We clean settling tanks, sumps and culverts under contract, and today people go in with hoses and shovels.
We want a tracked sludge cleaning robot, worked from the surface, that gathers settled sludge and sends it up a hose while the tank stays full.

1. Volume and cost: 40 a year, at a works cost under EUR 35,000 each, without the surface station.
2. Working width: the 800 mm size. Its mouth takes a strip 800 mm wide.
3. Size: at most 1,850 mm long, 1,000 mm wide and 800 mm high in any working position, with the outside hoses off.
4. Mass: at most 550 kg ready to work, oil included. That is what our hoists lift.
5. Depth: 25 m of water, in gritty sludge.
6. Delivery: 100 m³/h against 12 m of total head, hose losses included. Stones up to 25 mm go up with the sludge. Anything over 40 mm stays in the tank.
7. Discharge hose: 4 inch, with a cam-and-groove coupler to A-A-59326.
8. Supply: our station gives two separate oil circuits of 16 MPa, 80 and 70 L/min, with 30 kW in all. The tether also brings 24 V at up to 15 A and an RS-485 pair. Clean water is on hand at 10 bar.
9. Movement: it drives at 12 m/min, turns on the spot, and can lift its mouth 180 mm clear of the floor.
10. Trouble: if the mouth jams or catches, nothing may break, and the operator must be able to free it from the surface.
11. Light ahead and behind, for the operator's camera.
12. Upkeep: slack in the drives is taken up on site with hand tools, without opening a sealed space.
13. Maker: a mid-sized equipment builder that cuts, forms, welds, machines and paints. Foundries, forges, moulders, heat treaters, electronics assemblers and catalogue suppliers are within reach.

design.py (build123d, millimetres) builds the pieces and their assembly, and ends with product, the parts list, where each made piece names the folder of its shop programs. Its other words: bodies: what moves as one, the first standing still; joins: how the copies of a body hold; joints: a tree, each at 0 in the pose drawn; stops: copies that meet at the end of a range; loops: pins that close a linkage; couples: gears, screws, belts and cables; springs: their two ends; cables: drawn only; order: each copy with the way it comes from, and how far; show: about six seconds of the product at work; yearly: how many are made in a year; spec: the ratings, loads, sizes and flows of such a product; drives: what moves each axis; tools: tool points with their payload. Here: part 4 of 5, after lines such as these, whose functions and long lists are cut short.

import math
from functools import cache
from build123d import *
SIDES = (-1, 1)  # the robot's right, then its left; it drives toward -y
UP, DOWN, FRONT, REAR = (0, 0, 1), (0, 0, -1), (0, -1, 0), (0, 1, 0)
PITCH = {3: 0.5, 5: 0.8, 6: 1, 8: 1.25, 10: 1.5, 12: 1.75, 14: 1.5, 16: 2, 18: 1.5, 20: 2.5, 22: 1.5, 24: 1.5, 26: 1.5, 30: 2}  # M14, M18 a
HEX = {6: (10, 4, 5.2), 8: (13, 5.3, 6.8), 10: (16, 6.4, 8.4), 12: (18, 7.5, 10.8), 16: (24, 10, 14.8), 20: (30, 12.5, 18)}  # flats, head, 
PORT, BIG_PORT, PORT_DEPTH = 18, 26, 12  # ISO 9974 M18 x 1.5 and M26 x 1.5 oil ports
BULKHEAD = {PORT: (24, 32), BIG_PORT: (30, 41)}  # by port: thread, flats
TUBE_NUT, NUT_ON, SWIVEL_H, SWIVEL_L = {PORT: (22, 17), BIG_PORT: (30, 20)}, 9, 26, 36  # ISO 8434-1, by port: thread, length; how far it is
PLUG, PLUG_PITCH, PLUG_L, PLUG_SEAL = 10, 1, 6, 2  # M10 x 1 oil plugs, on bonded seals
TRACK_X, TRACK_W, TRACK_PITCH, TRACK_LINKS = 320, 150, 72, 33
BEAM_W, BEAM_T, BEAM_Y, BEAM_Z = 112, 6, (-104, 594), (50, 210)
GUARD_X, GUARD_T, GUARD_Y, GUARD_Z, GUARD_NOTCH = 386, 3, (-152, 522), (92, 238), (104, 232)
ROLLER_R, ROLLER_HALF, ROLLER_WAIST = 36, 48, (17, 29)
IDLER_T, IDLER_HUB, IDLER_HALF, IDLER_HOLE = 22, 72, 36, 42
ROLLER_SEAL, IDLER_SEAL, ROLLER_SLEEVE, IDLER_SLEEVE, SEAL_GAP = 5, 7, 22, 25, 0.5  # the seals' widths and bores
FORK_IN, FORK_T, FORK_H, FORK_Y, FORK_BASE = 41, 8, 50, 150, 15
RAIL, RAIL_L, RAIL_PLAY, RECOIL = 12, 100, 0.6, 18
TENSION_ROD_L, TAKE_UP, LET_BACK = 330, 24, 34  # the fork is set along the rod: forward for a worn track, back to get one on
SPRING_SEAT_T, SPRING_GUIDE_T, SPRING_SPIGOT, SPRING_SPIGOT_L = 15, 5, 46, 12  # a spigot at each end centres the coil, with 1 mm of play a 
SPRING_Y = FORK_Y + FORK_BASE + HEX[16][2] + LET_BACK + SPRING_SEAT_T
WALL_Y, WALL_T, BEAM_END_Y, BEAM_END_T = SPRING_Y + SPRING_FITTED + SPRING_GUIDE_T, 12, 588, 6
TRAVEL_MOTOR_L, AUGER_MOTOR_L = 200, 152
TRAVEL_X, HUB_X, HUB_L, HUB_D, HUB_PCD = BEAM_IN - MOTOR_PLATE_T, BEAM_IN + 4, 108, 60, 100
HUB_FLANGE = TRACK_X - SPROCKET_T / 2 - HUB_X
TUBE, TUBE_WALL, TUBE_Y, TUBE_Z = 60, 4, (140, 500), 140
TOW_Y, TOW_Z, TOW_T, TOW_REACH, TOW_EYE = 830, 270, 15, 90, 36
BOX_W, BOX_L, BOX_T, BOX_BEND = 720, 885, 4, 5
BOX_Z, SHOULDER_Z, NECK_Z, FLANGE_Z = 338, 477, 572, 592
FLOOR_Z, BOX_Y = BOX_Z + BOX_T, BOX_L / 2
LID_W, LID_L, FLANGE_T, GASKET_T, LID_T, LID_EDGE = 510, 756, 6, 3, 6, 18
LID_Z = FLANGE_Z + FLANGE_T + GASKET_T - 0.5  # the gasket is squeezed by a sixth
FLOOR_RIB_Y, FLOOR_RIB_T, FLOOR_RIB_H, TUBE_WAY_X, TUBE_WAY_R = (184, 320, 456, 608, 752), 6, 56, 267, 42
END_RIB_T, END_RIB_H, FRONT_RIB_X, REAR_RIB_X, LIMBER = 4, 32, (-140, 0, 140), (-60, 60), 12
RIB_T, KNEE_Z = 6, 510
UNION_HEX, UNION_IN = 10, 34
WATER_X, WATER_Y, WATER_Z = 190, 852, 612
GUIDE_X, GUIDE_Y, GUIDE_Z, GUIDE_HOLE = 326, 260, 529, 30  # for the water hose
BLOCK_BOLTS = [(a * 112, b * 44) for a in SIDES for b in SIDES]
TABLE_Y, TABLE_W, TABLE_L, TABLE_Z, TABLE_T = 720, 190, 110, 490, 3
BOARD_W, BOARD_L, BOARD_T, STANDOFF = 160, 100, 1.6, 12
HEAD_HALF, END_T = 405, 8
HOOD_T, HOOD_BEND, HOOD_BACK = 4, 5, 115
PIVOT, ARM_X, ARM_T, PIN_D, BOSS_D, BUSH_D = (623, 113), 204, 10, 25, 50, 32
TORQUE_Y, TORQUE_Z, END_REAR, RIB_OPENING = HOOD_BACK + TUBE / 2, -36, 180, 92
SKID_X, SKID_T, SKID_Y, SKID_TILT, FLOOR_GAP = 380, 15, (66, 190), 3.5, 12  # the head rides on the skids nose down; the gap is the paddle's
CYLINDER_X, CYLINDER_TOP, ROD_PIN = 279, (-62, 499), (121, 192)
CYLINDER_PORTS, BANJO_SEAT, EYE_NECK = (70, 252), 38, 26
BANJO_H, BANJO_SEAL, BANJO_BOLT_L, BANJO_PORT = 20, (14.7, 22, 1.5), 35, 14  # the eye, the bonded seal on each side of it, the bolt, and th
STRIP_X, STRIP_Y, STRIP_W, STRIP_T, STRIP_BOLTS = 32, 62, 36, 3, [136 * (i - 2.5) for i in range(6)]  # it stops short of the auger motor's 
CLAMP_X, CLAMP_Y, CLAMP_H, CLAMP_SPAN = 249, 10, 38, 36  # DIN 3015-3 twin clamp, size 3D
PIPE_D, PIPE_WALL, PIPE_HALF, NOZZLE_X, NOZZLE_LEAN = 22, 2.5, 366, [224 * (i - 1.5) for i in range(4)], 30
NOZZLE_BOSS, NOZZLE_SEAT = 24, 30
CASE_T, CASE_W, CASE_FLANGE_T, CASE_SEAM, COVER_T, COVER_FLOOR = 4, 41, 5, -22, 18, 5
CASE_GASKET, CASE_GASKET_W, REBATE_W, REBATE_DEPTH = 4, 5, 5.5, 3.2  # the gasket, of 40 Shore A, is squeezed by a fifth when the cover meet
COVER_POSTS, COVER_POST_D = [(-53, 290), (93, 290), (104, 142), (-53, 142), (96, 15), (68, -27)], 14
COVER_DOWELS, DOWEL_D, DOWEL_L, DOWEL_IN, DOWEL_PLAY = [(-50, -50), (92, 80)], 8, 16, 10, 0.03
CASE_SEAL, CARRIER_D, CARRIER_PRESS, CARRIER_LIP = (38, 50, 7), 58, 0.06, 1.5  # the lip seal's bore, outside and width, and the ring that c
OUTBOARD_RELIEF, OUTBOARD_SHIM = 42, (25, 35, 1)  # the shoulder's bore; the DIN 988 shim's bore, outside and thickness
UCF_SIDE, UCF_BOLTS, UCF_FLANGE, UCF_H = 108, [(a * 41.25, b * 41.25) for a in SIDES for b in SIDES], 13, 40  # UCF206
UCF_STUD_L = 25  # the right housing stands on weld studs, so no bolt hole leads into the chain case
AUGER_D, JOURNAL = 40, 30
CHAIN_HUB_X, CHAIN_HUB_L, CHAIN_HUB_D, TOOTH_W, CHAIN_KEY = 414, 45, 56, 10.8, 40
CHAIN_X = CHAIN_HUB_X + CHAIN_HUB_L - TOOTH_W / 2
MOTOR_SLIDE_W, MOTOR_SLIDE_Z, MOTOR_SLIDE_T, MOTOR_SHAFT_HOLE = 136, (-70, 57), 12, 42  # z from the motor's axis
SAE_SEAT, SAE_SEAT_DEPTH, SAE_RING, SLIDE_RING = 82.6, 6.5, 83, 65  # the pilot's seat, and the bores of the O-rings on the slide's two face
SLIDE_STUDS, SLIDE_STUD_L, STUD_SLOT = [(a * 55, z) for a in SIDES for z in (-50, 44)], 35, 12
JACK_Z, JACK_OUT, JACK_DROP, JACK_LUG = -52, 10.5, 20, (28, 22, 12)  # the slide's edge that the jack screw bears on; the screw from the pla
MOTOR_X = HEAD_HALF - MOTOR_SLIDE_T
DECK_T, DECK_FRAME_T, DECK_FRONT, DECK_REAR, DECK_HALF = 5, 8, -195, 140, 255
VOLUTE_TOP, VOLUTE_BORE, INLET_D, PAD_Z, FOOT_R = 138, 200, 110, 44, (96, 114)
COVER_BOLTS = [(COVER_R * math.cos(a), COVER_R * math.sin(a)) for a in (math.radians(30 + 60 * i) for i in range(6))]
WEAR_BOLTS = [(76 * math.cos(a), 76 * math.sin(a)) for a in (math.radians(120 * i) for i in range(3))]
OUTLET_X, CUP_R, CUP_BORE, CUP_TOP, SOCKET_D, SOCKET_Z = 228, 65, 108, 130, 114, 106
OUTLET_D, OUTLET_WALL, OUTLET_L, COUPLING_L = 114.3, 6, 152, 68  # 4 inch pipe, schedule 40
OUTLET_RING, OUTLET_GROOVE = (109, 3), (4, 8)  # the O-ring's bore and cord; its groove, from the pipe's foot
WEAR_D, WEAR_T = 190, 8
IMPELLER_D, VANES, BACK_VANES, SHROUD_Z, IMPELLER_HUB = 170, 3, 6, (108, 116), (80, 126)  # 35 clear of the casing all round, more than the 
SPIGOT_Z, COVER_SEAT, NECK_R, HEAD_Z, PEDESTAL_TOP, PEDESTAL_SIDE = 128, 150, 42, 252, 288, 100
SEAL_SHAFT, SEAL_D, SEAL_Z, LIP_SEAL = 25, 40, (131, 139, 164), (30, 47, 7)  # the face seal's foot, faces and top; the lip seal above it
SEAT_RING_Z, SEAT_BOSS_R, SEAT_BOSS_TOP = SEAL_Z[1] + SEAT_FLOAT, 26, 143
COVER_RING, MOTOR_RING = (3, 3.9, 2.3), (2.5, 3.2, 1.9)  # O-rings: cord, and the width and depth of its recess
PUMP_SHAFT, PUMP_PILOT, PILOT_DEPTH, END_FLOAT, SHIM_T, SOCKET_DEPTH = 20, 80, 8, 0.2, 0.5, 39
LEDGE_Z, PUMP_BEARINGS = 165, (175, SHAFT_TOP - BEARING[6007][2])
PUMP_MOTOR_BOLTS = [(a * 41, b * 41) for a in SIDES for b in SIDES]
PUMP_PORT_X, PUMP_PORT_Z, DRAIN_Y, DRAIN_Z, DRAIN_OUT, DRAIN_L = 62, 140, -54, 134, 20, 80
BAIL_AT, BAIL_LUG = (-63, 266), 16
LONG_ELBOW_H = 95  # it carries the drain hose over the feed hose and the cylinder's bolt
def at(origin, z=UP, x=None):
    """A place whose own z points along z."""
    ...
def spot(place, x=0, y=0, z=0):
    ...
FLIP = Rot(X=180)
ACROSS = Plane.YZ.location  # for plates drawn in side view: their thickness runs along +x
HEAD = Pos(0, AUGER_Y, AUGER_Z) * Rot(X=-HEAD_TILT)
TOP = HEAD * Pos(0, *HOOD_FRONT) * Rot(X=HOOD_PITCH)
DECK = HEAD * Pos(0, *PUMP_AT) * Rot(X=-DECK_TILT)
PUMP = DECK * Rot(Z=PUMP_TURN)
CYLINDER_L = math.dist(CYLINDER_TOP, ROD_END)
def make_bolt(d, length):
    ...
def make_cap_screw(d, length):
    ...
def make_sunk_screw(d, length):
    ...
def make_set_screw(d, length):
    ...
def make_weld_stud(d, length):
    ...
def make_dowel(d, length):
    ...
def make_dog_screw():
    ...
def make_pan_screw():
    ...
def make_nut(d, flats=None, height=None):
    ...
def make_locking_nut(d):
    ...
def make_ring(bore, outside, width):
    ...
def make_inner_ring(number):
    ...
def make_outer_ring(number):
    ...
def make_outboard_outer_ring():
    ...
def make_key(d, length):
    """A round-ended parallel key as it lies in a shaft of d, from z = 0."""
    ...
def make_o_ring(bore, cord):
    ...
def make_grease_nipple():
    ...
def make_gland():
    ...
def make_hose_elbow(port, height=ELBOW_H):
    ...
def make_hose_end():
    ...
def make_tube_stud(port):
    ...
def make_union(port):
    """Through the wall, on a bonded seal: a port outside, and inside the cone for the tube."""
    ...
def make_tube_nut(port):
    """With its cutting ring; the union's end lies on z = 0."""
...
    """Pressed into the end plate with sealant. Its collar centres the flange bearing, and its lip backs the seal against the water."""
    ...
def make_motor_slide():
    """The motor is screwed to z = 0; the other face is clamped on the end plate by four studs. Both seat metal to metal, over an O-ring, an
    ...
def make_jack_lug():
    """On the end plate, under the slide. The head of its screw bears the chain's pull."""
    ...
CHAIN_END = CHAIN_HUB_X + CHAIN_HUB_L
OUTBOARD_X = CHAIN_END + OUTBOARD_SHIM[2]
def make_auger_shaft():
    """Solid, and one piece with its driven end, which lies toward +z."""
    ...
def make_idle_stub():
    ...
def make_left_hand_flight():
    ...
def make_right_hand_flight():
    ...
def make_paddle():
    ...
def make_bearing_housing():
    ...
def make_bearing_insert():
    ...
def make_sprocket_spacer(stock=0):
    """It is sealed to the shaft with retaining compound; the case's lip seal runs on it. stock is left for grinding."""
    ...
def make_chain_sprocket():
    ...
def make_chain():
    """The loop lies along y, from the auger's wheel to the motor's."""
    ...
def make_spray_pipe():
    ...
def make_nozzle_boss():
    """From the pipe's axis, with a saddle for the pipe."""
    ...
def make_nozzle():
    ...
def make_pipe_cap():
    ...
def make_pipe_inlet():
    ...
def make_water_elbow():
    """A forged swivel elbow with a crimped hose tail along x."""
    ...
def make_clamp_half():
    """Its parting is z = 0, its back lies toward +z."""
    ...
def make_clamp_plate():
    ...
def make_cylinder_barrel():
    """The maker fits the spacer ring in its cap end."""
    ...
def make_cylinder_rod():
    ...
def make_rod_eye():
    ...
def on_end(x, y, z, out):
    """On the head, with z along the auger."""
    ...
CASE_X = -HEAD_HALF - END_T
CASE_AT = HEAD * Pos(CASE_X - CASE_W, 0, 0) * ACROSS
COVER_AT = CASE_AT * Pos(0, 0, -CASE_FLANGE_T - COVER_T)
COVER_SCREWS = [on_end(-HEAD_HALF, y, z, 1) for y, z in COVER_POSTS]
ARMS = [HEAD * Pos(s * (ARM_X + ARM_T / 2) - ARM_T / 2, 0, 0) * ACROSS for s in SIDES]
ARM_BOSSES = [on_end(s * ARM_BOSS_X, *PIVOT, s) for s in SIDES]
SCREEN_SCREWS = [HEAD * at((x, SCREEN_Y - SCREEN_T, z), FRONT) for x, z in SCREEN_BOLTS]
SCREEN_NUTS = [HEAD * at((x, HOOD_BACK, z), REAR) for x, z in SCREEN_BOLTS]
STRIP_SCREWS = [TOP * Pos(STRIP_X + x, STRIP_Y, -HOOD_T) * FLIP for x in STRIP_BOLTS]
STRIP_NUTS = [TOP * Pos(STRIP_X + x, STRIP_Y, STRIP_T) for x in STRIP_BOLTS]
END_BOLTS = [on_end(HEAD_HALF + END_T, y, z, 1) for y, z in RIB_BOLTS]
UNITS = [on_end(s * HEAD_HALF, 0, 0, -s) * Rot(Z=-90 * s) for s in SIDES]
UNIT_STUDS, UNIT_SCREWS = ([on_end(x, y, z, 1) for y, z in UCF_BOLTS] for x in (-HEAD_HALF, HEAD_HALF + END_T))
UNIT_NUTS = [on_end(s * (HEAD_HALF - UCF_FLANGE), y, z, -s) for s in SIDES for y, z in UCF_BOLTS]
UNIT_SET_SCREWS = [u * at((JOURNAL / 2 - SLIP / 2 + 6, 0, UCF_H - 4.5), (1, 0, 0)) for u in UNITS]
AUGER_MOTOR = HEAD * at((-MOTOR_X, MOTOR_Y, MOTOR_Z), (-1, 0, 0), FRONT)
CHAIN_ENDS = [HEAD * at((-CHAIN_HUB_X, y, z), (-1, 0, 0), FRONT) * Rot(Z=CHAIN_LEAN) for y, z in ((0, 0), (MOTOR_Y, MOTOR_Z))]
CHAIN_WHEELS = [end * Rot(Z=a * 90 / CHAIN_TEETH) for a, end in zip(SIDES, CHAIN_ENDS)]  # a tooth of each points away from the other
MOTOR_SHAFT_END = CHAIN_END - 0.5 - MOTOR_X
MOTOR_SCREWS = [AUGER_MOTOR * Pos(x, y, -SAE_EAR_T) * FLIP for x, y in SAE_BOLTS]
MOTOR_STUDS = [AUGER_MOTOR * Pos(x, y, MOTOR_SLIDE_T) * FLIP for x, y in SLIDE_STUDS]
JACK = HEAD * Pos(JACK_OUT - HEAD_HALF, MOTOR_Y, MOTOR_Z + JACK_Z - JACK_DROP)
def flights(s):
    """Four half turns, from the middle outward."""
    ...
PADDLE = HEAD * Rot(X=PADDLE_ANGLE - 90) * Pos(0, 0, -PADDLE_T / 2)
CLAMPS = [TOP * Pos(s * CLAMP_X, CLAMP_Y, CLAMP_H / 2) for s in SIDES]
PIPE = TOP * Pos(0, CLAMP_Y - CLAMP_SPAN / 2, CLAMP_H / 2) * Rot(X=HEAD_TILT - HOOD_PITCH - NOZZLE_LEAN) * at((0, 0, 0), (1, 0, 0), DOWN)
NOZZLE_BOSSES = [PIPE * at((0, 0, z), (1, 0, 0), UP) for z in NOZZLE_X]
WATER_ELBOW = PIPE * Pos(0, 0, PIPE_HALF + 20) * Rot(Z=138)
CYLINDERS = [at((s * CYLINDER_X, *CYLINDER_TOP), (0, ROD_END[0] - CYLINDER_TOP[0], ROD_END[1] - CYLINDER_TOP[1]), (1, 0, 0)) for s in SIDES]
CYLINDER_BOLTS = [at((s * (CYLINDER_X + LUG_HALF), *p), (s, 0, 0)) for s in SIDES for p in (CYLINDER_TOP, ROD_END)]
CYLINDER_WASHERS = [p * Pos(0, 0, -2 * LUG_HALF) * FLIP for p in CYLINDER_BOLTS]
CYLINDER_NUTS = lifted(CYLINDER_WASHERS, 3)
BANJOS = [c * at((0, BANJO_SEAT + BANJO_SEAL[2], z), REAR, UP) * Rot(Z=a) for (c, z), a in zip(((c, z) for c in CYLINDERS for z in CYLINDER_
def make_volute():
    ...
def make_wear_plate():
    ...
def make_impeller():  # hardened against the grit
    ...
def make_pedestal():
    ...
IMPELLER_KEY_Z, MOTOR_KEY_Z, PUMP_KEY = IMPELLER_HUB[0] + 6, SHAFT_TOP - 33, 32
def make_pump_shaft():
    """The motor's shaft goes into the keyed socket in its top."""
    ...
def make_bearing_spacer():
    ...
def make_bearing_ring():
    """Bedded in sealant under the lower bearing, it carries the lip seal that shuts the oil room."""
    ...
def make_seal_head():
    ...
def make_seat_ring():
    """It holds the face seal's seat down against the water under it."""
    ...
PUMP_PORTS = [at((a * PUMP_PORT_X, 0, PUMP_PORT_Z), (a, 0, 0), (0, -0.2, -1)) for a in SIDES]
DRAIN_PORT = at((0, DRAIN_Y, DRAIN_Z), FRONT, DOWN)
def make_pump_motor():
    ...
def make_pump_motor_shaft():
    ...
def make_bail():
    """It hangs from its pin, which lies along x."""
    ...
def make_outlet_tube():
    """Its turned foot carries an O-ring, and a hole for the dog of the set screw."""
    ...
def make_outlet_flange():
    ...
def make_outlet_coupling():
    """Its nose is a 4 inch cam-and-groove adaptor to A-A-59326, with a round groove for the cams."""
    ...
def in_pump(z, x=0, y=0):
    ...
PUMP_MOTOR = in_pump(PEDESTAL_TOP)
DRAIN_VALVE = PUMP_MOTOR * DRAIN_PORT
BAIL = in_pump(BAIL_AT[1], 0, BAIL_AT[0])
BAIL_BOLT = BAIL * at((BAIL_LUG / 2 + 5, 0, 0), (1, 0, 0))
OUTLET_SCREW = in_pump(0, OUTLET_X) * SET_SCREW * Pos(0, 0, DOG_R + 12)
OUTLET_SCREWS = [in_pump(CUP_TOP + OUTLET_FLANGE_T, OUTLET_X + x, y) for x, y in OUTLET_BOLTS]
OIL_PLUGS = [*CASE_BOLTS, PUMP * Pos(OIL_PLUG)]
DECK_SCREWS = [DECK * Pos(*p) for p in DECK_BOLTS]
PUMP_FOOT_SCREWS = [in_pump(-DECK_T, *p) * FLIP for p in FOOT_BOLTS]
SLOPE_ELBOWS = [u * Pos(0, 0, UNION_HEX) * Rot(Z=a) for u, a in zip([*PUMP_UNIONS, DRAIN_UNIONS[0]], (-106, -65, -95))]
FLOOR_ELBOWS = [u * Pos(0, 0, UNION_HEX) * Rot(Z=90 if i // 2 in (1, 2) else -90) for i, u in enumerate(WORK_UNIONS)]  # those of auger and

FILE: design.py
TRAVEL_ELBOWS = [m * p * Rot(Z=-s * 90) for s, m in zip(SIDES, TRAVEL_MOTORS) for p in orbit_ports(TRAVEL_MOTOR_L)]
AUGER_ELBOWS = [AUGER_MOTOR * p * Rot(Z=a) for p, a in zip(orbit_ports(AUGER_MOTOR_L), (-153, -153))]
PUMP_ELBOWS = [p * Rot(Z=a) for p, a in zip([*(PUMP_MOTOR * p for p in PUMP_PORTS), DRAIN_VALVE * at((DRAIN_L, 0, DRAIN_OUT), (1, 0, 0), FRONT)], (-14, -4, 14))]
ELBOWS = [*FLOOR_ELBOWS, *TRAVEL_ELBOWS, *AUGER_ELBOWS, PUMP_ELBOWS[2]]
BIG_ELBOWS = SLOPE_ELBOWS[:2] + PUMP_ELBOWS[:2]
WATER_END = WATER_UNION * Pos(0, 0, UNION_HEX)
TEES = [at((30, -272, 428), (0.9, 0.3, 0.3), (0, 0.5, -0.5)), at((100, -222, 362), (0.9, 0, 0.3), REAR)]  # rod ends, cap ends


def copies(piece, places):
    return [place * piece for place in places]


if __name__ == "__main__":
    assembly = Compound(children=[
        Location((-TRACK_X, 0, 0)) * make_right_beam(),  # Right beam-1
        Location((TRACK_X, 0, 0)) * make_left_beam(),  # Left beam-1
        *copies(make_beam_side(), [Pos(s * (TRACK_X + (BEAM_W - BEAM_T) / 2) - BEAM_T / 2, 0, 0) * ACROSS for s in SIDES]),  # Beam side
        *copies(make_fork_rail(), RAILS),  # Fork rail
        *copies(make_spring_wall(), SPRING_WALLS),  # Spring wall
        *copies(make_beam_end(), BEAM_ENDS),  # Beam end
        *copies(make_motor_plate(), MOTOR_PLATES),  # Motor plate
        *copies(make_motor_gusset(), MOTOR_GUSSETS),  # Motor gusset
        *copies(make_cross_tube(), [Pos(0, y, TUBE_Z) for y in TUBE_Y]),  # Cross tube
        Location((0, 0, 0)) * make_right_cheek(),  # Right cheek-1
        Location((0, 0, 0)) * make_left_cheek(),  # Left cheek-1
        Location((0, TOW_Y, TOW_Z)) * make_tow_tube(),  # Tow tube-1
        Location((-TOW_T / 2, TOW_Y, TOW_Z)) * ACROSS * make_tow_plate(),  # Tow plate-1
        *copies(make_frame_boss(), FRAME_BOSSES),  # Frame boss
        *copies(make_pivot_pin(), PIVOT_PINS),  # Pivot pin
        *copies(make_cap_screw(6, 16), PIN_SCREWS),  # Pin screw
        *copies(make_grease_nipple(), lifted(PIVOT_PINS, 6)),  # Grease nipple
        *copies(make_roller(), ROLLERS),  # Roller
        *copies(make_roller_axle(), ROLLERS),  # Roller axle
        *copies(make_inner_ring(6003), both_ends(ROLLERS, ROLLER_STEP)),  # Roller bearing inner
        *copies(make_outer_ring(6003), both_ends(ROLLERS, ROLLER_STEP)),  # Roller bearing outer
        *copies(make_roller_sleeve(), both_ends(ROLLERS, 0)),  # Roller sleeve
        *copies(make_ring(ROLLER_SLEEVE, 35, ROLLER_SEAL), both_ends(ROLLERS, ROLLER_HALF - ROLLER_SEAL)),  # Roller seal
        *copies(make_bolt(10, 25), both_ends(ROLLERS, BEAM_W / 2)),  # Roller bolt
        *copies(make_idler(), IDLERS),  # Idler
        *copies(make_idler_axle(), IDLERS),  # Idler axle
        *copies(make_inner_ring(6204), both_ends(IDLERS, IDLER_STEP)),  # Idler bearing inner
        *copies(make_outer_ring(6204), both_ends(IDLERS, IDLER_STEP)),  # Idler bearing outer
        *copies(make_idler_sleeve(), both_ends(IDLERS, 0)),  # Idler sleeve
        *copies(make_ring(IDLER_SLEEVE, 47, IDLER_SEAL), both_ends(IDLERS, IDLER_HALF - IDLER_SEAL)),  # Idler seal
        *copies(make_fork_leg(), both_ends(IDLERS, FORK_IN)),  # Fork leg
        *copies(make_sunk_screw(10, 25), both_ends(IDLERS, FORK_IN + FORK_T)),  # Idler screw
        *copies(make_fork_base(), on_rod(FORK_Y)),  # Fork base
        *copies(make_tension_rod(), [p * FLIP for p in on_rod(FORK_Y - HEX[16][2] - TAKE_UP)]),  # Tension rod
        *copies(make_nut(16), on_rod(FORK_Y - HEX[16][2]) + on_rod(SPRING_Y + SPRING_SPIGOT_L)),  # Rod nut
        *copies(make_nut(16), on_rod(FORK_Y + FORK_BASE)),  # Tension nut
        *copies(make_spring_seat(), on_rod(SPRING_Y - SPRING_SEAT_T)),  # Spring seat
        *copies(make_spring_guide(), [p * FLIP for p in on_rod(WALL_Y)]),  # Spring guide
        *copies(make_locking_nut(16), [p * FLIP for p in on_rod(WALL_Y - SPRING_GUIDE_T - SPRING_SPIGOT_L - RECOIL)]),  # Recoil nut
        *copies(make_locking_nut(16), on_rod(WALL_Y + WALL_T)),  # Preload nut
        *copies(make_recoil_spring(), on_rod(SPRING_Y)),  # Recoil spring
        *copies(make_top_slide(), SLIDES),  # Top slide
        *copies(make_ring(6.4, 12, 1.6), SLIDE_SCREWS),  # Slide washer
        *copies(make_cap_screw(6, 25), lifted(SLIDE_SCREWS, 1.6)),  # Slide screw
        *copies(make_travel_motor(), TRAVEL_MOTORS),  # Travel motor
        *copies(make_orbital_shaft(32, HUB_X - TRAVEL_X, 67, 45), TRAVEL_MOTORS),  # Travel motor shaft
        *copies(make_cap_screw(10, 40), TRAVEL_BOLTS),  # Travel motor bolt
        *copies(make_locking_nut(10), TRAVEL_NUTS),  # Travel motor nut
        *copies(make_key(32, 45), lifted(HUBS, 2)),  # Hub key
        *copies(make_sprocket_hub(), HUBS),  # Sprocket hub
        *copies(make_sprocket(), lifted(HUBS, HUB_FLANGE)),  # Sprocket
        *copies(make_bolt(10, 30), SPROCKET_BOLTS),  # Sprocket bolt
        *copies(make_hub_washer(), lifted(HUBS, HUB_L)),  # Hub washer
        *copies(make_bolt(10, 80), lifted(HUBS, HUB_L + 6)),  # Hub bolt
        *copies(make_track(), TRACKS),  # Track
        *copies(make_guard_spacer(), lifted(GUARD_SCREWS, -GUARD_T - GUARD_GAP)),  # Guard spacer
        Location((0, 0, 0)) * make_right_guard(),  # Right guard-1
        Location((0, 0, 0)) * make_left_guard(),  # Left guard-1
        *copies(make_ring(8.4, 16, 1.6), GUARD_SCREWS),  # Guard washer
        *copies(make_bolt(8, 16), lifted(GUARD_SCREWS, 1.6)),  # Guard bolt

        Location((0, 0, BOX_Z)) * make_floor(),  # Floor-1
        *copies(make_side_wall(), SIDE_WALLS),  # Side wall
        Location((0, 0, 0)) * make_front_wall(),  # Front wall-1
        ABOUT * make_rear_wall(),  # Rear wall-1
        Location((0, BOX_Y, FLANGE_Z)) * make_lid_flange(),  # Lid flange-1
        Location((0, BOX_Y, FLANGE_Z + FLANGE_T)) * make_lid_gasket(),  # Lid gasket-1
        Location((0, BOX_Y, LID_Z)) * make_lid(),  # Lid-1
        *copies(make_lid_rib(), LID_RIBS),  # Lid rib
        *copies(make_floor_rib(), FLOOR_RIBS),  # Floor rib
        *copies(make_front_rib(), [Pos(x - END_RIB_T / 2, 0, 0) * ACROSS for x in FRONT_RIB_X]),  # Front rib
        *copies(make_rear_rib(), [ABOUT * Pos(x - END_RIB_T / 2, 0, 0) * ACROSS for x in REAR_RIB_X]),  # Rear rib
        *copies(make_knee_rib(), [Pos(s * CYLINDER_X - RIB_T / 2, 0, 0) * ACROSS for s in SIDES]),  # Knee rib
        *copies(make_bolt(8, 25), LID_BOLTS),  # Lid bolt
        *copies(make_nut(8, 14, 6.5), LID_NUTS),  # Lid nut
        *copies(make_foot_pad(), FOOT_PADS),  # Foot pad
        *copies(make_bolt(10, 20), FOOT_SCREWS),  # Foot bolt
        *copies(make_lifting_eye(), EYES),  # Lifting eye
        *copies(make_box_lug(), [Pos(x, 0, 0) * ACROSS for x in LUG_X]),  # Box lug
        *copies(make_lamp_gusset(), LAMP_GUSSETS),  # Lamp gusset
        *copies(make_lamp_stand(), LAMP_STANDS),  # Lamp stand
        *copies(make_lamp(), LAMPS),  # Lamp
        *copies(make_lamp_glass(), LAMPS),  # Lamp glass
        *copies(make_nut(8), LAMP_NUTS),  # Lamp nut
        *copies(make_gland(), GLANDS),  # Gland
        *copies(make_nut(12, 18, 6), [g * Pos(0, 0, -BOX_T) * FLIP for g in GLANDS]),  # Gland nut
        Location((WATER_X - BOX_T, 0, 0)) * ACROSS * make_water_bracket(),  # Water bracket-1
        at((0, GUIDE_Y + RIB_T / 2, 0), FRONT) * make_hose_guide(),  # Hose guide-1
        at((GUIDE_X, GUIDE_Y, GUIDE_Z), FRONT) * make_grommet(),  # Grommet-1
        *copies(make_union(PORT), UNIONS),  # Bulkhead union
        *copies(make_union(BIG_PORT), BIG_UNIONS),  # Large bulkhead union
        CONNECTOR * make_connector(),  # Tether connector-1
        *copies(make_nut(*BULKHEAD[PORT], 8), UNION_NUTS),  # Bulkhead nut
        *copies(make_nut(*BULKHEAD[BIG_PORT], 8), BIG_UNION_NUTS),  # Large bulkhead nut
        *copies(make_tube_nut(PORT), TUBE_NUTS),  # Tube nut
        *copies(make_tube_nut(BIG_PORT), BIG_TUBE_NUTS),  # Large tube nut
        *copies(make_swivel_elbow(), SWIVELS),  # Swivel elbow
        COUPLINGS[0] * make_coupling_nipple(BIG_PORT, 30, 41, 80),  # Pump feed coupling-1
        COUPLINGS[1] * make_coupling_socket(30, 41, 90),  # Pump return coupling-1
        COUPLINGS[2] * make_coupling_nipple(BIG_PORT, 27, 36, 70),  # Tether coupling-1
        COUPLINGS[3] * make_coupling_socket(27, 36, 80),  # Return coupling-1
        COUPLINGS[4] * make_coupling_nipple(PORT, 19.7, 27, 56),  # Drain coupling-1
        *copies(make_manifold_post(), POSTS),  # Manifold post
        MANIFOLD * make_manifold(),  # Manifold-1
        *copies(make_cap_screw(10, 110), [MANIFOLD * Pos(*p) for p in BLOCK_BOLTS]),  # Manifold screw
        *copies(make_tube_stud(PORT), WORK_STUDS),  # Tube stud
        *copies(make_tube_stud(BIG_PORT), GALLERY_STUDS),  # Gallery stud
        SANDWICHES[1] * make_sandwich_valve(),  # Relief block-1
        *copies(make_sandwich_valve(), [SANDWICHES[0], *SANDWICHES[2:]]),  # Lock block
        VALVES[1] * make_spool_valve(),  # Auger valve-1
        VALVES[2] * make_spool_valve(),  # Lift valve-1
        *copies(make_spool_valve(), [VALVES[0], VALVES[3]]),  # Track valve
        *copies(make_cap_screw(5, 90), VALVE_SCREWS),  # Valve screw
        Location((0, TABLE_Y, 0)) * make_board_table(),  # Board table-1
        *copies(make_ring(3, 4.2, STANDOFF), STANDOFFS),  # Standoff
        BOARD * make_driver_board(),  # Driver board-1
        *copies(make_pan_screw(), lifted(STANDOFFS, STANDOFF + BOARD_T)),  # Board screw
        PROBE * make_leak_probe(),  # Leak probe-1
        PROBE * Location((0, 0, -TABLE_T)) * FLIP * make_nut(8),  # Probe nut-1

        HEAD * make_hood(),  # Hood-1
        HEAD * Location((CASE_X, 0, 0)) * ACROSS * make_right_end_plate(),  # Right end plate-1
        HEAD * Location((HEAD_HALF, 0, 0)) * ACROSS * make_left_end_plate(),  # Left end plate-1
        HEAD * Location((HEAD_HALF - ARM_T, 0, 0)) * ACROSS * make_hood_rib(),  # Hood rib-1
        HEAD * Location((0, TORQUE_Y, TORQUE_Z)) * make_right_torque_tube(),  # Right torque tube-1
        HEAD * Location((0, TORQUE_Y, TORQUE_Z)) * make_left_torque_tube(),  # Left torque tube-1
        *copies(make_skid(), [HEAD * Pos(s * SKID_X - SKID_T / 2, 0, 0) * ACROSS for s in SIDES]),  # Skid
        *copies(make_bolt(10, 20), END_BOLTS),  # End bolt
        *copies(make_arm(), ARMS),  # Arm
        *copies(make_arm_boss(), ARM_BOSSES),  # Arm boss
        *copies(make_pivot_bush(), ARM_BOSSES),  # Pivot bush
        HEAD * make_suction_tray(),  # Suction tray-1
        DECK * Location((0, 0, -DECK_T - DECK_FRAME_T)) * make_deck_frame(),  # Deck frame-1
        DECK * Location((0, 0, -DECK_T)) * make_pump_deck(),  # Pump deck-1
        *copies(make_bolt(8, 16), DECK_SCREWS),  # Deck bolt
        *copies(make_head_lug(), [HEAD * Pos(x, 0, 0) * ACROSS for x in LUG_X]),  # Head lug
        HEAD * at((0, SCREEN_Y, 0), FRONT) * make_screen(),  # Screen-1
        *copies(make_bolt(8, 20), SCREEN_SCREWS),  # Screen bolt
        *copies(make_nut(8, 14, 6.5), SCREEN_NUTS),  # Screen nut
        TOP * Location((STRIP_X, STRIP_Y, 0)) * make_deck_strip(),  # Deck strip-1
        *copies(make_bolt(8, 20), STRIP_SCREWS),  # Strip bolt
        *copies(make_locking_nut(8), STRIP_NUTS),  # Strip nut
        CASE_AT * make_case_front(),  # Case front-1
        CASE_AT * make_case_rear(),  # Case rear-1
        CASE_AT * Location((0, 0, -CASE_FLANGE_T)) * make_case_flange(),  # Case flange-1
        COVER_AT * Location((0, 0, COVER_T - REBATE_DEPTH)) * make_case_gasket(),  # Case gasket-1
        COVER_AT * make_case_cover(),  # Case cover-1
        *copies(make_cover_post(), [CASE_AT * Pos(*p) for p in COVER_POSTS]),  # Cover post
        *copies(make_dowel(DOWEL_D, DOWEL_L), [COVER_AT * Pos(*p, COVER_T - DOWEL_IN) for p in COVER_DOWELS]),  # Cover dowel
        *copies(make_ring(8.7, 14, 1), COVER_SCREWS),  # Cover seal
        *copies(make_bolt(8, 65), lifted(COVER_SCREWS, 1)),  # Cover screw
        *copies(make_ring(10.5, 20, PLUG_SEAL), OIL_PLUGS),  # Case washer
        *copies(make_bolt(PLUG, PLUG_L), lifted(OIL_PLUGS, PLUG_SEAL)),  # Oil plug
        on_end(CASE_X, 0, 0, 1) * make_seal_carrier(),  # Seal carrier-1
        on_end(CASE_X + CARRIER_LIP, 0, 0, 1) * make_ring(*CASE_SEAL),  # Case seal-1
        *copies(make_bearing_housing(), UNITS),  # Auger bearing
        *copies(make_bearing_insert(), UNITS),  # Auger bearing insert
        *copies(make_set_screw(6, 6), UNIT_SET_SCREWS),  # Bearing set screw
        *copies(make_weld_stud(10, UCF_STUD_L), UNIT_STUDS),  # Bearing stud

        *copies(make_bolt(10, 35), UNIT_SCREWS),  # Bearing screw
        *copies(make_locking_nut(10), UNIT_NUTS),  # Bearing nut
        CHAIN_WHEELS[0] * Location((0, 0, -CHAIN_HUB_X)) * make_auger_shaft(),  # Auger shaft-1
        on_end(0, 0, 0, 1) * make_idle_stub(),  # Idle stub-1
        on_end(-CHAIN_END, 0, 0, -1) * make_ring(*OUTBOARD_SHIM),  # Outboard shim-1
        on_end(-OUTBOARD_X, 0, 0, -1) * make_inner_ring("NU1005"),  # Outboard bearing inner-1
        on_end(-OUTBOARD_X, 0, 0, -1) * make_outboard_outer_ring(),  # Outboard bearing outer-1
        *copies(make_left_hand_flight(), flights(-1)),  # Left-hand flight
        *copies(make_right_hand_flight(), flights(1)),  # Right-hand flight
        PADDLE * make_paddle(),  # Paddle-1
        on_end(2 - HEAD_HALF, 0, 0, -1) * make_sprocket_spacer(),  # Sprocket spacer-1
        *copies(make_chain_sprocket(), CHAIN_WHEELS),  # Chain sprocket
        *copies(make_key(JOURNAL, CHAIN_KEY), lifted(CHAIN_WHEELS, 2)),  # Chain key
        *copies(make_shaft_washer(), [*lifted(CHAIN_WHEELS[1:], CHAIN_HUB_L), in_pump(IMPELLER_HUB[0]) * FLIP]),  # Shaft washer
        *copies(make_bolt(8, 20), [*lifted(CHAIN_WHEELS[1:], CHAIN_HUB_L + 4), in_pump(IMPELLER_HUB[0] - 4) * FLIP]),  # Shaft bolt
        CHAIN_ENDS[0] * Location((0, 0, CHAIN_X - CHAIN_HUB_X)) * make_chain(),  # Chain-1
        AUGER_MOTOR * make_auger_motor(),  # Auger motor-1
        CHAIN_WHEELS[1] * Location((0, 0, MOTOR_X - CHAIN_HUB_X)) * make_orbital_shaft(JOURNAL, CHAIN_HUB_X - MOTOR_X, MOTOR_SHAFT_END, CHAIN_KEY),  # Auger motor shaft-1
        AUGER_MOTOR * make_motor_slide(),  # Motor slide-1
        AUGER_MOTOR * Location((0, 0, MOTOR_RING[2] / 2)) * make_o_ring(SAE_RING, MOTOR_RING[0]),  # Pilot O-ring-1
        AUGER_MOTOR * Location((0, 0, MOTOR_SLIDE_T - COVER_RING[2] / 2)) * make_o_ring(SLIDE_RING, COVER_RING[0]),  # Slide O-ring-1
        *copies(make_bolt(12, 25), MOTOR_SCREWS),  # Auger motor bolt
        *copies(make_weld_stud(10, SLIDE_STUD_L), MOTOR_STUDS),  # Slide stud
        *copies(make_ring(10.5, 20, 2), lifted(MOTOR_STUDS, MOTOR_SLIDE_T)),  # Auger motor washer
        *copies(make_locking_nut(10), lifted(MOTOR_STUDS, MOTOR_SLIDE_T + 2)),  # Auger motor nut
        JACK * make_jack_lug(),  # Jack lug-1
        JACK * Location((0, 0, JACK_DROP - HEX[10][1])) * make_bolt(10, 30),  # Jack screw-1
        JACK * make_nut(10, height=5),  # Jack nut-1
        PIPE * make_spray_pipe(),  # Spray pipe-1
        *copies(make_nozzle_boss(), NOZZLE_BOSSES),  # Nozzle boss
        *copies(make_nozzle(), lifted(NOZZLE_BOSSES, NOZZLE_SEAT)),  # Nozzle
        PIPE * FLIP * Location((0, 0, PIPE_HALF)) * make_pipe_cap(),  # Pipe cap-1
        PIPE * Location((0, 0, PIPE_HALF)) * make_pipe_inlet(),  # Pipe inlet-1
        WATER_ELBOW * make_water_elbow(),  # Water elbow-1
        *copies(make_clamp_half(), both_ends(CLAMPS, 0)),  # Clamp half
        *copies(make_clamp_plate(), lifted(CLAMPS, CLAMP_H / 2)),  # Clamp plate
        *copies(make_bolt(8, 55), lifted(CLAMPS, CLAMP_H / 2 + 2)),  # Clamp bolt
        *copies(make_locking_nut(8), [c * FLIP * Pos(0, 0, CLAMP_H / 2 + HOOD_T) for c in CLAMPS]),  # Clamp nut

        PUMP * make_volute(),  # Volute-1
        *copies(make_bolt(8, 20), PUMP_FOOT_SCREWS),  # Volute bolt
        in_pump(PAD_Z) * make_wear_plate(),  # Wear plate-1
        *copies(make_sunk_screw(6, 20), [in_pump(PAD_Z + WEAR_T, *p) for p in WEAR_BOLTS]),  # Wear plate screw
        PUMP * make_pedestal(),  # Pedestal-1
        in_pump(VOLUTE_TOP - COVER_RING[2] / 2) * make_o_ring(VOLUTE_BORE, COVER_RING[0]),  # Cover O-ring-1
        in_pump(PEDESTAL_TOP - MOTOR_RING[2] / 2) * make_o_ring(PUMP_PILOT, MOTOR_RING[0]),  # Motor O-ring-1
        *copies(make_cap_screw(8, 22), [in_pump(COVER_SEAT, *p) for p in COVER_BOLTS]),  # Pedestal screw
        PUMP * make_impeller(),  # Impeller-1
        PUMP * make_pump_shaft(),  # Pump shaft-1
        *copies(make_key(PUMP_SHAFT, PUMP_KEY), [in_pump(IMPELLER_KEY_Z), in_pump(MOTOR_KEY_Z)]),  # Impeller key
        in_pump(IMPELLER_HUB[1]) * make_ring(PUMP_SHAFT, 28, SHIM_T),  # Impeller shim-1
        in_pump(PUMP_BEARINGS[0]) * make_inner_ring(3206),  # Pump bearing inner-1
        in_pump(PUMP_BEARINGS[0]) * make_outer_ring(3206),  # Pump bearing outer-1
        in_pump(PUMP_BEARINGS[1]) * make_inner_ring(6007),  # Top bearing inner-1
        in_pump(PUMP_BEARINGS[1]) * make_outer_ring(6007),  # Top bearing outer-1
        in_pump(SEAL_Z[0]) * make_ring(SEAL_SHAFT + 2, SEAL_D, SEAL_Z[1] - SEAL_Z[0]),  # Seal seat-1
        in_pump(SEAT_RING_Z) * make_seat_ring(),  # Seat ring-1
        PUMP * make_seal_head(),  # Seal head-1
        in_pump(LEDGE_Z + 1) * make_ring(*LIP_SEAL),  # Pump lip seal-1
        PUMP * make_bearing_spacer(),  # Bearing spacer-1
        PUMP * make_bearing_ring(),  # Bearing ring-1
        PUMP_MOTOR * make_pump_motor(),  # Pump motor-1
        PUMP * make_pump_motor_shaft(),  # Pump motor shaft-1
        *copies(make_cap_screw(8, 30), [PUMP_MOTOR * Pos(x, y, 16) for x, y in PUMP_MOTOR_BOLTS]),  # Pump motor screw
        DRAIN_VALVE * make_drain_valve(),  # Drain valve-1
        BAIL * make_bail(),  # Lifting bail-1
        BAIL_BOLT * make_bolt(6, 35),  # Bail bolt-1
        BAIL_BOLT * Location((0, 0, -BAIL_LUG - 10)) * FLIP * make_locking_nut(6),  # Bail nut-1
        in_pump(SOCKET_Z, OUTLET_X) * make_outlet_tube(),  # Outlet tube-1
        in_pump(SOCKET_Z + OUTLET_L, OUTLET_X) * make_outlet_coupling(),  # Outlet coupling-1
        in_pump(CUP_TOP, OUTLET_X) * make_outlet_flange(),  # Outlet flange-1
        in_pump(SOCKET_Z + sum(OUTLET_GROOVE) / 2, OUTLET_X) * make_o_ring(*OUTLET_RING),  # Outlet O-ring-1
        *copies(make_cap_screw(10, 25), OUTLET_SCREWS),  # Outlet bolt
        OUTLET_SCREW * make_dog_screw(),  # Outlet screw-1

        *copies(make_cylinder_barrel(), CYLINDERS),  # Cylinder barrel
        *copies(make_cylinder_rod(), CYLINDERS),  # Cylinder rod
        *copies(make_rod_eye(), lifted(CYLINDERS, CYLINDER_L)),  # Rod eye
        *copies(make_bolt(20, 70), CYLINDER_BOLTS),  # Cylinder bolt
        *copies(make_ring(21, 37, 3), CYLINDER_WASHERS),  # Cylinder washer
        *copies(make_locking_nut(20), CYLINDER_NUTS),  # Cylinder nut
        *copies(make_banjo(), BANJOS),  # Banjo
        *copies(make_ring(*BANJO_SEAL), lifted(BANJOS, -BANJO_SEAL[2]) + lifted(BANJOS, BANJO_H)),  # Banjo seal
        *copies(make_banjo_bolt(), lifted(BANJOS, BANJO_H + BANJO_SEAL[2])),  # Banjo bolt
        *copies(make_tee(), TEES),  # Hose tee
        *copies(make_hose_elbow(PORT), ELBOWS),  # Hose elbow
        *copies(make_hose_elbow(BIG_PORT), BIG_ELBOWS),  # Large hose elbow
        SLOPE_ELBOWS[2] * make_hose_elbow(PORT, LONG_ELBOW_H),  # Long hose elbow-1
        WATER_END * make_hose_end(),  # Water hose end-1
    ])


# ================================================================ product
def made(name, material, finish):
    return {name: {"folder": name.lower().replace(" ", "_").replace("-", "_"), "material": material, "finish": finish}}


def family(material, finish, *names):
    return {name: made(name, material, finish)[name] for name in names}


def standard(kind, *names, finish="zinc steel"):
    return {name: {"bought": kind, "finish": finish} for name in names}


def unit(kind, finish, grams=None, material="steel", threads=()):
    return {"bought": kind, "finish": finish, "material": material, **({"grams": grams} if grams else {}), **({"threads": list(threads)} if threads else {})}


def thread(male, d, depth, place=Pos(), pitch=None):
    """From the place downward."""
    return {"male": male, "d": d, "pitch": pitch or PITCH[d], "from": spot(place), "to": spot(place, z=-depth)}


S235, S355, C45, INOX, IRON, ALLOY = "mild steel S235", "structural steel S355", "steel C45", "stainless steel 304", "cast iron", "alloy steel 42CrMo4"
BLACK, GOLD, YELLOW, BLUE, BRIGHT = "black paint", "#b5803a paint", "#f7d80f paint", "#1687d6 paint", "stainless steel"
STUD, BIG_STUD = thread(True, PORT, 10), thread(True, BIG_PORT, 10)
TRAVEL_MOTOR, AUGER_DRIVE, PUMP_DRIVE = "orbital hydraulic motor 400 cm3 16 MPa, ISO 100 B4 flange, 32 mm shaft", "orbital hydraulic motor 200 cm3 16 MPa, SAE A two-bolt flange, 30 mm shaft", "axial piston hydraulic motor 28 cm3 25 MPa"
CYLINDER, FLANGE_UNIT, FACE_SEAL, LAMP = "hydraulic cylinder 40/25 x 150, 16 MPa, with a 10 mm spacer ring behind the piston", "flange bearing unit UCF206 in an FY 30 housing with centring recess, triple-lip seals", "double-balanced mechanical face seal 25 mm, silicon carbide, 0.6 MPa from either side", "underwater LED lamp 24 V 15 W IP68"
PUMP_BEARING, TOP_BEARING = "double-row angular contact ball bearing 3206-2RS", "deep groove ball bearing 6007-2RS"
OUTBOARD_BEARING = "cylindrical roller bearing NU1005 C3"  # its outer ring and rollers come off with the cover

PIECES = {
    **family(S235, BLACK, "Right beam", "Left beam", "Beam side", "Fork rail", "Spring wall", "Beam end", "Guard spacer", "Motor plate", "Motor gusset", "Cross tube", "Right cheek", "Left cheek", "Tow tube", "Tow plate", "Frame boss", "Fork leg", "Fork base", "Spring seat", "Spring guide"),
    **family(S355, BLACK, "Arm"),
    **family(S235, BLACK, "Arm boss", "Suction tray", "Deck frame"),
    **family(C45, BLACK, "Roller", "Idler", "Sprocket hub"),
    **family(C45, "zinc steel", "Pivot pin", "Roller axle", "Idler axle"),
    **family(C45, "blackened steel", "Chain sprocket", "Bearing spacer", "Bearing ring"),
    **family("wear steel 450 HB", BLACK, "Sprocket", "Wear plate"),
    **family("wear steel 450 HB", GOLD, "Skid"),
    **family("spring steel", BLACK, "Recoil spring"),
    **family("acetal (POM)", "black plastic", "Top slide"),
    **family(INOX, BRIGHT, "Right guard", "Left guard", "Hub washer", "Shaft washer", "Floor", "Side wall", "Front wall", "Rear wall", "Lid flange", "Lid", "Lid rib", "Floor rib", "Front rib", "Rear rib", "Knee rib", "Foot pad", "Lifting eye", "Box lug", "Lamp gusset",
             "Lamp stand", "Water bracket", "Hose guide", "Manifold post", "Board table", "Pump deck", "Head lug", "Screen", "Deck strip", "Spray pipe", "Nozzle boss", "Pipe cap", "Pipe inlet", "Outlet tube", "Outlet flange", "Outlet coupling", "Seal carrier"),
    **family("rubber NBR", "#b8352c rubber", "Lid gasket"),
    **family("rubber NBR", "#9fd0ea rubber", "Case gasket"),
    **family("aluminium 6061-T6", "aluminium", "Manifold"),
    **family("FR4", "green", "Driver board"),
    **family(S235, GOLD, "Hood", "Right end plate", "Left end plate", "Hood rib", "Case front", "Case rear", "Case flange", "Case cover", "Cover post", "Motor slide", "Jack lug", "Right torque tube", "Left torque tube"),
    **family(S355, GOLD, "Auger shaft", "Idle stub", "Left-hand flight", "Right-hand flight", "Paddle"),
    **family("phosphor bronze", "bronze", "Pivot bush"),
    **family(IRON, YELLOW, "Volute", "Pedestal"),
    **family(ALLOY, "dark grey paint", "Impeller"),
    **family("stainless steel 420", BRIGHT, "Pump shaft", "Roller sleeve", "Idler sleeve", "Sprocket spacer"),
    **standard("ISO4762 M6x16", "Pin screw"), **standard("ISO4762 M6x25", "Slide screw"), **standard("ISO4762 M10x110", "Manifold screw"),
    **standard("ISO4762 M5x90", "Valve screw"), **standard("ISO4017 M10x35", "Bearing screw"), **standard("ISO4762 M8x22", "Pedestal screw"), **standard("ISO4762 M8x30", "Pump motor screw"), **standard("ISO4762 M10x25", "Outlet bolt"),
    **standard("ISO4017 M10x25", "Roller bolt"), **standard("ISO4017 M10x30", "Sprocket bolt", "Jack screw"), **standard("ISO4017 M10x80", "Hub bolt"), **standard("ISO4017 M8x25", "Lid bolt", finish="#c9a45c steel"),
    **standard("ISO4017 M10x20", "Foot bolt", "End bolt"), **standard("ISO4017 M8x16", "Deck bolt", "Guard bolt"), **standard("ISO4017 M8x20", "Screen bolt", "Strip bolt", "Shaft bolt", "Volute bolt"),
    **standard("ISO4017 M8x65", "Cover screw"), **standard("ISO4762 M10x40", "Travel motor bolt"), **standard("ISO4017 M12x25", "Auger motor bolt"), **standard("ISO4017 M8x55", "Clamp bolt"), **standard("ISO4017 M6x35", "Bail bolt"),
    **standard("ISO10642 M10x25", "Idler screw"), **standard("ISO10642 M6x20", "Wear plate screw"), **standard("ISO4026 M6x6", "Bearing set screw"),
    **standard("ISO7045 M3x6", "Board screw"), **standard("STANDOFF M3x12", "Standoff", finish=BRIGHT), **standard("ROD M16x330", "Tension rod"), **standard("ISO7089 M10", "Auger motor washer"), **standard("ISO7089 M6", "Slide washer"), **standard("ISO7089 M8", "Guard washer"),
    **standard("ISO4032 M16", "Rod nut", "Tension nut"), **standard("ISO4032 M8", "Lamp nut", "Probe nut"), **standard("ISO4035 M12x1.5", "Gland nut"), **standard("ISO4035 M10", "Jack nut"),
    **standard("ISO2338 8x16", "Cover dowel", finish="steel"), **standard("ORING 83x2.5", "Pilot O-ring", finish="black rubber"), **standard("ORING 65x3", "Slide O-ring", finish="black rubber"),
    **standard("ISO7040 M16", "Preload nut", "Recoil nut"), **standard("ISO7040 M8", "Strip nut", "Clamp nut"), **standard("ISO7040 M10", "Bearing nut", "Travel motor nut", "Auger motor nut"),
    **standard("ISO7040 M20", "Cylinder nut"), **standard("ISO7040 M6", "Bail nut"), **standard("GLAND M12", "Gland", finish="nickel"),
    **standard("BEARING 6003", "Roller bearing inner", "Roller bearing outer", finish="steel"), **standard("BEARING 6204", "Idler bearing inner", "Idler bearing outer", finish="steel"),
    **standard("ISO7089 M20", "Cylinder washer"), **standard("ORING 200x3", "Cover O-ring", finish="black rubber"), **standard("ORING 80x2.5", "Motor O-ring", finish="black rubber"),
    **standard("ORING 109x3", "Outlet O-ring", finish="black rubber"),
    "Outboard bearing inner": unit(OUTBOARD_BEARING, "steel", 22),
    "Outboard bearing outer": unit(OUTBOARD_BEARING, "steel", 62),
    "Pump bearing inner": unit(PUMP_BEARING, "steel", 100),
    "Pump bearing outer": unit(PUMP_BEARING, "steel", 190),
    "Top bearing inner": unit(TOP_BEARING, "steel", 55),
    "Top bearing outer": unit(TOP_BEARING, "steel", 100),
    "Lid nut": unit("hexagon weld nut DIN 929 M8 A2", BRIGHT, material="stainless steel", threads=[thread(False, 8, 6.5, Pos(0, 0, 6.5))]),
    "Screen nut": unit("hexagon weld nut DIN 929 M8", GOLD, threads=[thread(False, 8, 6.5, Pos(0, 0, 6.5))]),
    "Outlet screw": unit("dog-point set screw ISO 4028 M8x12 45H", "zinc steel", threads=[thread(True, 8, 8)]),
    "Oil plug": unit("short hexagon screw plug M10x1", "#c9a45c steel", threads=[thread(True, PLUG, PLUG_L, pitch=PLUG_PITCH)]),
    "Case washer": unit("bonded sealing washer 10.5 x 20 x 2", "#c9a45c steel"),
    "Cover seal": unit("bonded sealing washer 8.7 x 14 x 1", "zinc steel"),
    "Banjo seal": unit("bonded sealing washer 14.7 x 22 x 1.5", "zinc steel"),
    "Slide stud": unit("weld stud ISO 13918 RD M10x35 A2", BRIGHT, material="stainless steel", threads=[thread(True, 10, SLIDE_STUD_L - 5, Pos(0, 0, SLIDE_STUD_L))]),
    "Bearing stud": unit("weld stud ISO 13918 RD M10x25 A2", BRIGHT, material="stainless steel", threads=[thread(True, 10, UCF_STUD_L - 5, Pos(0, 0, UCF_STUD_L))]),
    "Impeller shim": unit("shim ring DIN 988, bore 20, 0.5 thick", BRIGHT, material="stainless steel"),  # more are added as the vanes wear
    "Outboard shim": unit("shim ring DIN 988 25 x 35 x 1", "steel"),  # it keeps the sprocket off the outer ring
    "Cylinder bolt": unit("short-thread hexagon bolt DIN 7990 M20x70 5.6", "blackened steel", threads=[thread(True, 20, 26, Pos(0, 0, -44))]),  # the eye turns on its plain shank
    "Grease nipple": unit("grease nipple DIN 71412 A M8", BRIGHT, material="stainless steel", threads=[thread(True, 8, 5.5)]),
    "Grommet": unit("slit rubber grommet, bore 22, for a 30 mm hole in 6 mm plate", "black rubber", material="rubber NBR"),
    "Roller seal": unit("double-lip shaft seal 22x35x5", "black rubber", 8, "rubber NBR"),
    "Idler seal": unit("double-lip shaft seal 25x47x7", "black rubber", 18, "rubber NBR"),
    "Case seal": unit("double-lip pressure shaft seal 38x50x7, 0.5 MPa", "black rubber", 14, "rubber NBR"),
    "Pump lip seal": unit("double-lip shaft seal 30x47x7", "black rubber", 16, "rubber NBR"),
    "Hub key": unit("parallel key DIN 6885 A 10x8x45", "steel"),
    "Chain key": unit("parallel key DIN 6885 A 8x7x40", "steel"),
    "Impeller key": unit("parallel key DIN 6885 A 6x6x32", "steel"),
    "Track": unit("rubber track belt 150 x 72 x 33, with steel cords and cores", "black rubber", 16500, "rubber NR"),
    "Chain": unit("roller chain ISO 606 12B-2, 38 links with a connecting link", "blackened steel", 1700),
    "Travel motor": unit(TRAVEL_MOTOR, BLUE, 12200, IRON, [thread(False, PORT, PORT_DEPTH, p) for p in orbit_ports(TRAVEL_MOTOR_L)]),
    "Travel motor shaft": unit(TRAVEL_MOTOR, "steel", 750, threads=[thread(False, 10, 22, Pos(0, 0, 67))]),
    "Auger motor": unit(AUGER_DRIVE, BLUE, 10100, IRON, [thread(False, PORT, PORT_DEPTH, p) for p in orbit_ports(AUGER_MOTOR_L)]),
    "Auger motor shaft": unit(AUGER_DRIVE, "steel", 620, threads=[thread(False, 8, 22, Pos(0, 0, MOTOR_SHAFT_END))]),
    "Pump motor": unit(PUMP_DRIVE, "#7d8185 paint", 9200, IRON, [*(thread(False, BIG_PORT, PORT_DEPTH, p) for p in PUMP_PORTS), thread(False, PORT, PORT_DEPTH, DRAIN_PORT)]),
    "Pump motor shaft": unit(PUMP_DRIVE, "steel", 260),
    "Cylinder barrel": unit(CYLINDER, BLUE, 2480, threads=[thread(False, 14, BANJO_PORT, at((0, BANJO_SEAT, z), REAR)) for z in CYLINDER_PORTS]),
    "Cylinder rod": unit(CYLINDER, "chrome", 890),
    "Rod eye": unit(CYLINDER, BLUE, 240),
    "Auger bearing": unit(FLANGE_UNIT, "#3c4340 paint", 940, IRON),
    "Auger bearing insert": unit(FLANGE_UNIT, "steel", 160, threads=[thread(False, 6, 6, at((21, 0, UCF_H - 4.5), (1, 0, 0)))]),
    "Seal seat": unit(FACE_SEAL, "dark grey", 25, "ceramic"),
    "Seat ring": {**unit("snap ring for bores SB 40", "blackened steel", material="spring steel"), "flexible": True},
    "Seal head": unit(FACE_SEAL, BRIGHT, 70, "stainless steel"),
    "Lamp": unit(LAMP, "black paint", 420, "aluminium", [thread(True, 8, LAMP_STUD, at((0, -LAMP_DROP, 0), REAR))]),
    "Lamp glass": unit(LAMP, "#f4f0e2 plastic", 20, "glass"),
    "Bulkhead union": unit("bulkhead union M18x1.5 to 15 mm tube, with bonded seal", BRIGHT, material="stainless steel", threads=[thread(True, 24, 18), thread(True, 22, UNION_IN - 18, Pos(0, 0, -18)), thread(False, PORT, PORT_DEPTH, Pos(0, 0, UNION_HEX))]),
    "Bulkhead nut": unit("bulkhead lock nut M24x1.5", BRIGHT, material="stainless steel", threads=[thread(False, 24, 8, Pos(0, 0, 8))]),
    "Large bulkhead union": unit("bulkhead union M26x1.5 to 22 mm tube, with bonded seal", BRIGHT, material="stainless steel", threads=[thread(True, 30, UNION_IN), thread(False, BIG_PORT, PORT_DEPTH, Pos(0, 0, UNION_HEX))]),
    "Large bulkhead nut": unit("bulkhead lock nut M30x2", BRIGHT, material="stainless steel", threads=[thread(False, 30, 8, Pos(0, 0, 8))]),
    "Tether connector": unit("sealed bulkhead socket for the supply lead in the tether, 4 poles, 24 V 15 A, IP68", BRIGHT, 140, "stainless steel", [thread(True, 24, 18)]),
    "Tube nut": unit("union nut with cutting ring ISO 8434-1 15L, M22x1.5", "zinc steel", threads=[thread(False, 22, NUT_ON)]),
    "Large tube nut": unit("union nut with cutting ring ISO 8434-1 22L, M30x2", "zinc steel", threads=[thread(False, 30, NUT_ON)]),
    "Swivel elbow": unit("swivel elbow ISO 8434-1 15L, M22x1.5, with nut and cutting ring", "zinc steel", threads=[thread(False, 22, NUT_ON)]),
    "Pump feed coupling": unit("flat-face quick coupling nipple ISO 16028 size 19, 100 L/min, M26x1.5", "zinc steel", threads=[BIG_STUD]),
    "Pump return coupling": unit("flat-face quick coupling socket ISO 16028 size 19, 100 L/min, M26x1.5", "zinc steel", threads=[BIG_STUD]),
    "Tether coupling": unit("flat-face quick coupling nipple ISO 16028 size 16, 74 L/min, M26x1.5", "zinc steel", threads=[BIG_STUD]),
    "Return coupling": unit("flat-face quick coupling socket ISO 16028 size 16, 74 L/min, M26x1.5", "zinc steel", threads=[BIG_STUD]),
    "Drain coupling": unit("flat-face quick coupling nipple ISO 16028 size 10, M18x1.5", "zinc steel", threads=[STUD]),
    "Tube stud": unit("stud coupling ISO 8434-1 15L, M18x1.5", "zinc steel", threads=[STUD]),
    "Gallery stud": unit("stud coupling ISO 8434-1 22L, M26x1.5", "zinc steel", threads=[BIG_STUD]),
    "Large hose elbow": unit("90 degree swivel hose fitting with M26x1.5 adaptor and crimp sleeve", "zinc steel", 260, threads=[BIG_STUD]),
    "Hose elbow": unit("90 degree swivel hose fitting with M18x1.5 adaptor and crimp sleeve", "zinc steel", 190, threads=[STUD]),
    "Long hose elbow": unit("90 degree long-drop swivel hose fitting with M18x1.5 adaptor and crimp sleeve", "zinc steel", 220, threads=[STUD]),
    "Water hose end": unit("straight swivel hose fitting with M18x1.5 adaptor and crimp sleeve", "zinc steel", 140, threads=[STUD]),
    "Water elbow": unit("compact swivel hose elbow M18x1.5 with crimp sleeve", "zinc steel", 170, threads=[STUD]),
    "Banjo": unit("banjo hose fitting M14 with crimp sleeve", "zinc steel", 90),
    "Banjo bolt": unit("banjo bolt M14x1.5", "zinc steel", 45, threads=[thread(True, 14, BANJO_BOLT_L - BANJO_H, Pos(0, 0, -BANJO_H))]),
    "Hose tee": unit("hydraulic tee with three swivel hose ends", "zinc steel", 260),
    "Drain valve": unit("case drain check valve with elbow, M18x1.5", BRIGHT, 240, "stainless steel", threads=[STUD, thread(False, PORT, PORT_DEPTH, at((DRAIN_L, 0, DRAIN_OUT), (1, 0, 0)))]),
    "Relief block": unit("CETOP 03 sandwich cross relief valve for oil, set to 13 MPa", "blackened steel", 1100),
    "Lock block": unit("CETOP 03 sandwich double counterbalance valve for oil, holds to 18 MPa", "blackened steel", 1100),
    "Auger valve": unit("CETOP 03 4/3 proportional solenoid valve, 40 L/min, 24 V 30 W", "dark grey paint", 2000),
    "Lift valve": unit("CETOP 03 4/3 proportional solenoid valve, 4 L/min, A and B to T at centre, 24 V 30 W", "dark grey paint", 2000),
    "Track valve": unit("CETOP 03 4/3 proportional solenoid valve, 9 L/min, A and B to T at centre, 24 V 30 W", "dark grey paint", 2000),
    "Leak probe": unit("conductive leak sensor 5 V", "black plastic", 10, "PA6", [thread(True, 8, 14)]),
    "Nozzle": unit("flat-jet spray nozzle M10", BRIGHT, material="stainless steel", threads=[thread(True, 10, 9)]),
    "Clamp half": unit("twin pipe clamp body DIN 3015-3, size 3D, 22 mm", "#1d7a58 plastic", material="PP"),
    "Clamp plate": unit("twin pipe clamp cover plate DIN 3015-3, size 3D", "zinc steel"),
    "Lifting bail": unit("triangular lifting shackle 5 mm", BRIGHT, material="stainless steel"),
}
PIECES["Spring seat"]["threads"] = [thread(False, 16, SPRING_SEAT_T + SPRING_SPIGOT_L, Pos(0, 0, SPRING_SEAT_T + SPRING_SPIGOT_L))]


def each(name, count, first=1):
    return [f"{name}-{i}" for i in range(first, first + count)]


def ends(name, i):
    """The two copies at the ends of the i-th wheel."""
    return each(name, 2, 2 * i + 1)


NAMED, TEE_NAMES = ("right", "left"), ("rod end tee", "cap end tee")
BEAMS, CHEEKS = ["Right beam-1", "Left beam-1"], ["Right cheek-1", "Left cheek-1"]
INNER_RAILS, OUTER_RAILS = [each("Fork rail", 2, n) for n in (3, 5)], [each("Fork rail", 2, n) for n in (1, 7)]
WALLS = ["Front wall-1", "Side wall-1", "Rear wall-1", "Side wall-2"]
RIBS, FRONT_RIBS, REAR_RIBS, POST_TUBES = each("Floor rib", len(FLOOR_RIB_Y)), each("Front rib", len(FRONT_RIB_X)) + each("Knee rib", 2), each("Rear rib", len(REAR_RIB_X)), each("Cover post", len(COVER_POSTS))
FLIGHTS = each("Left-hand flight", 4) + each("Right-hand flight", 4)
X_WAY = (1, 0, 0)

BODIES = {"chassis": ["Cross tube-1"]}
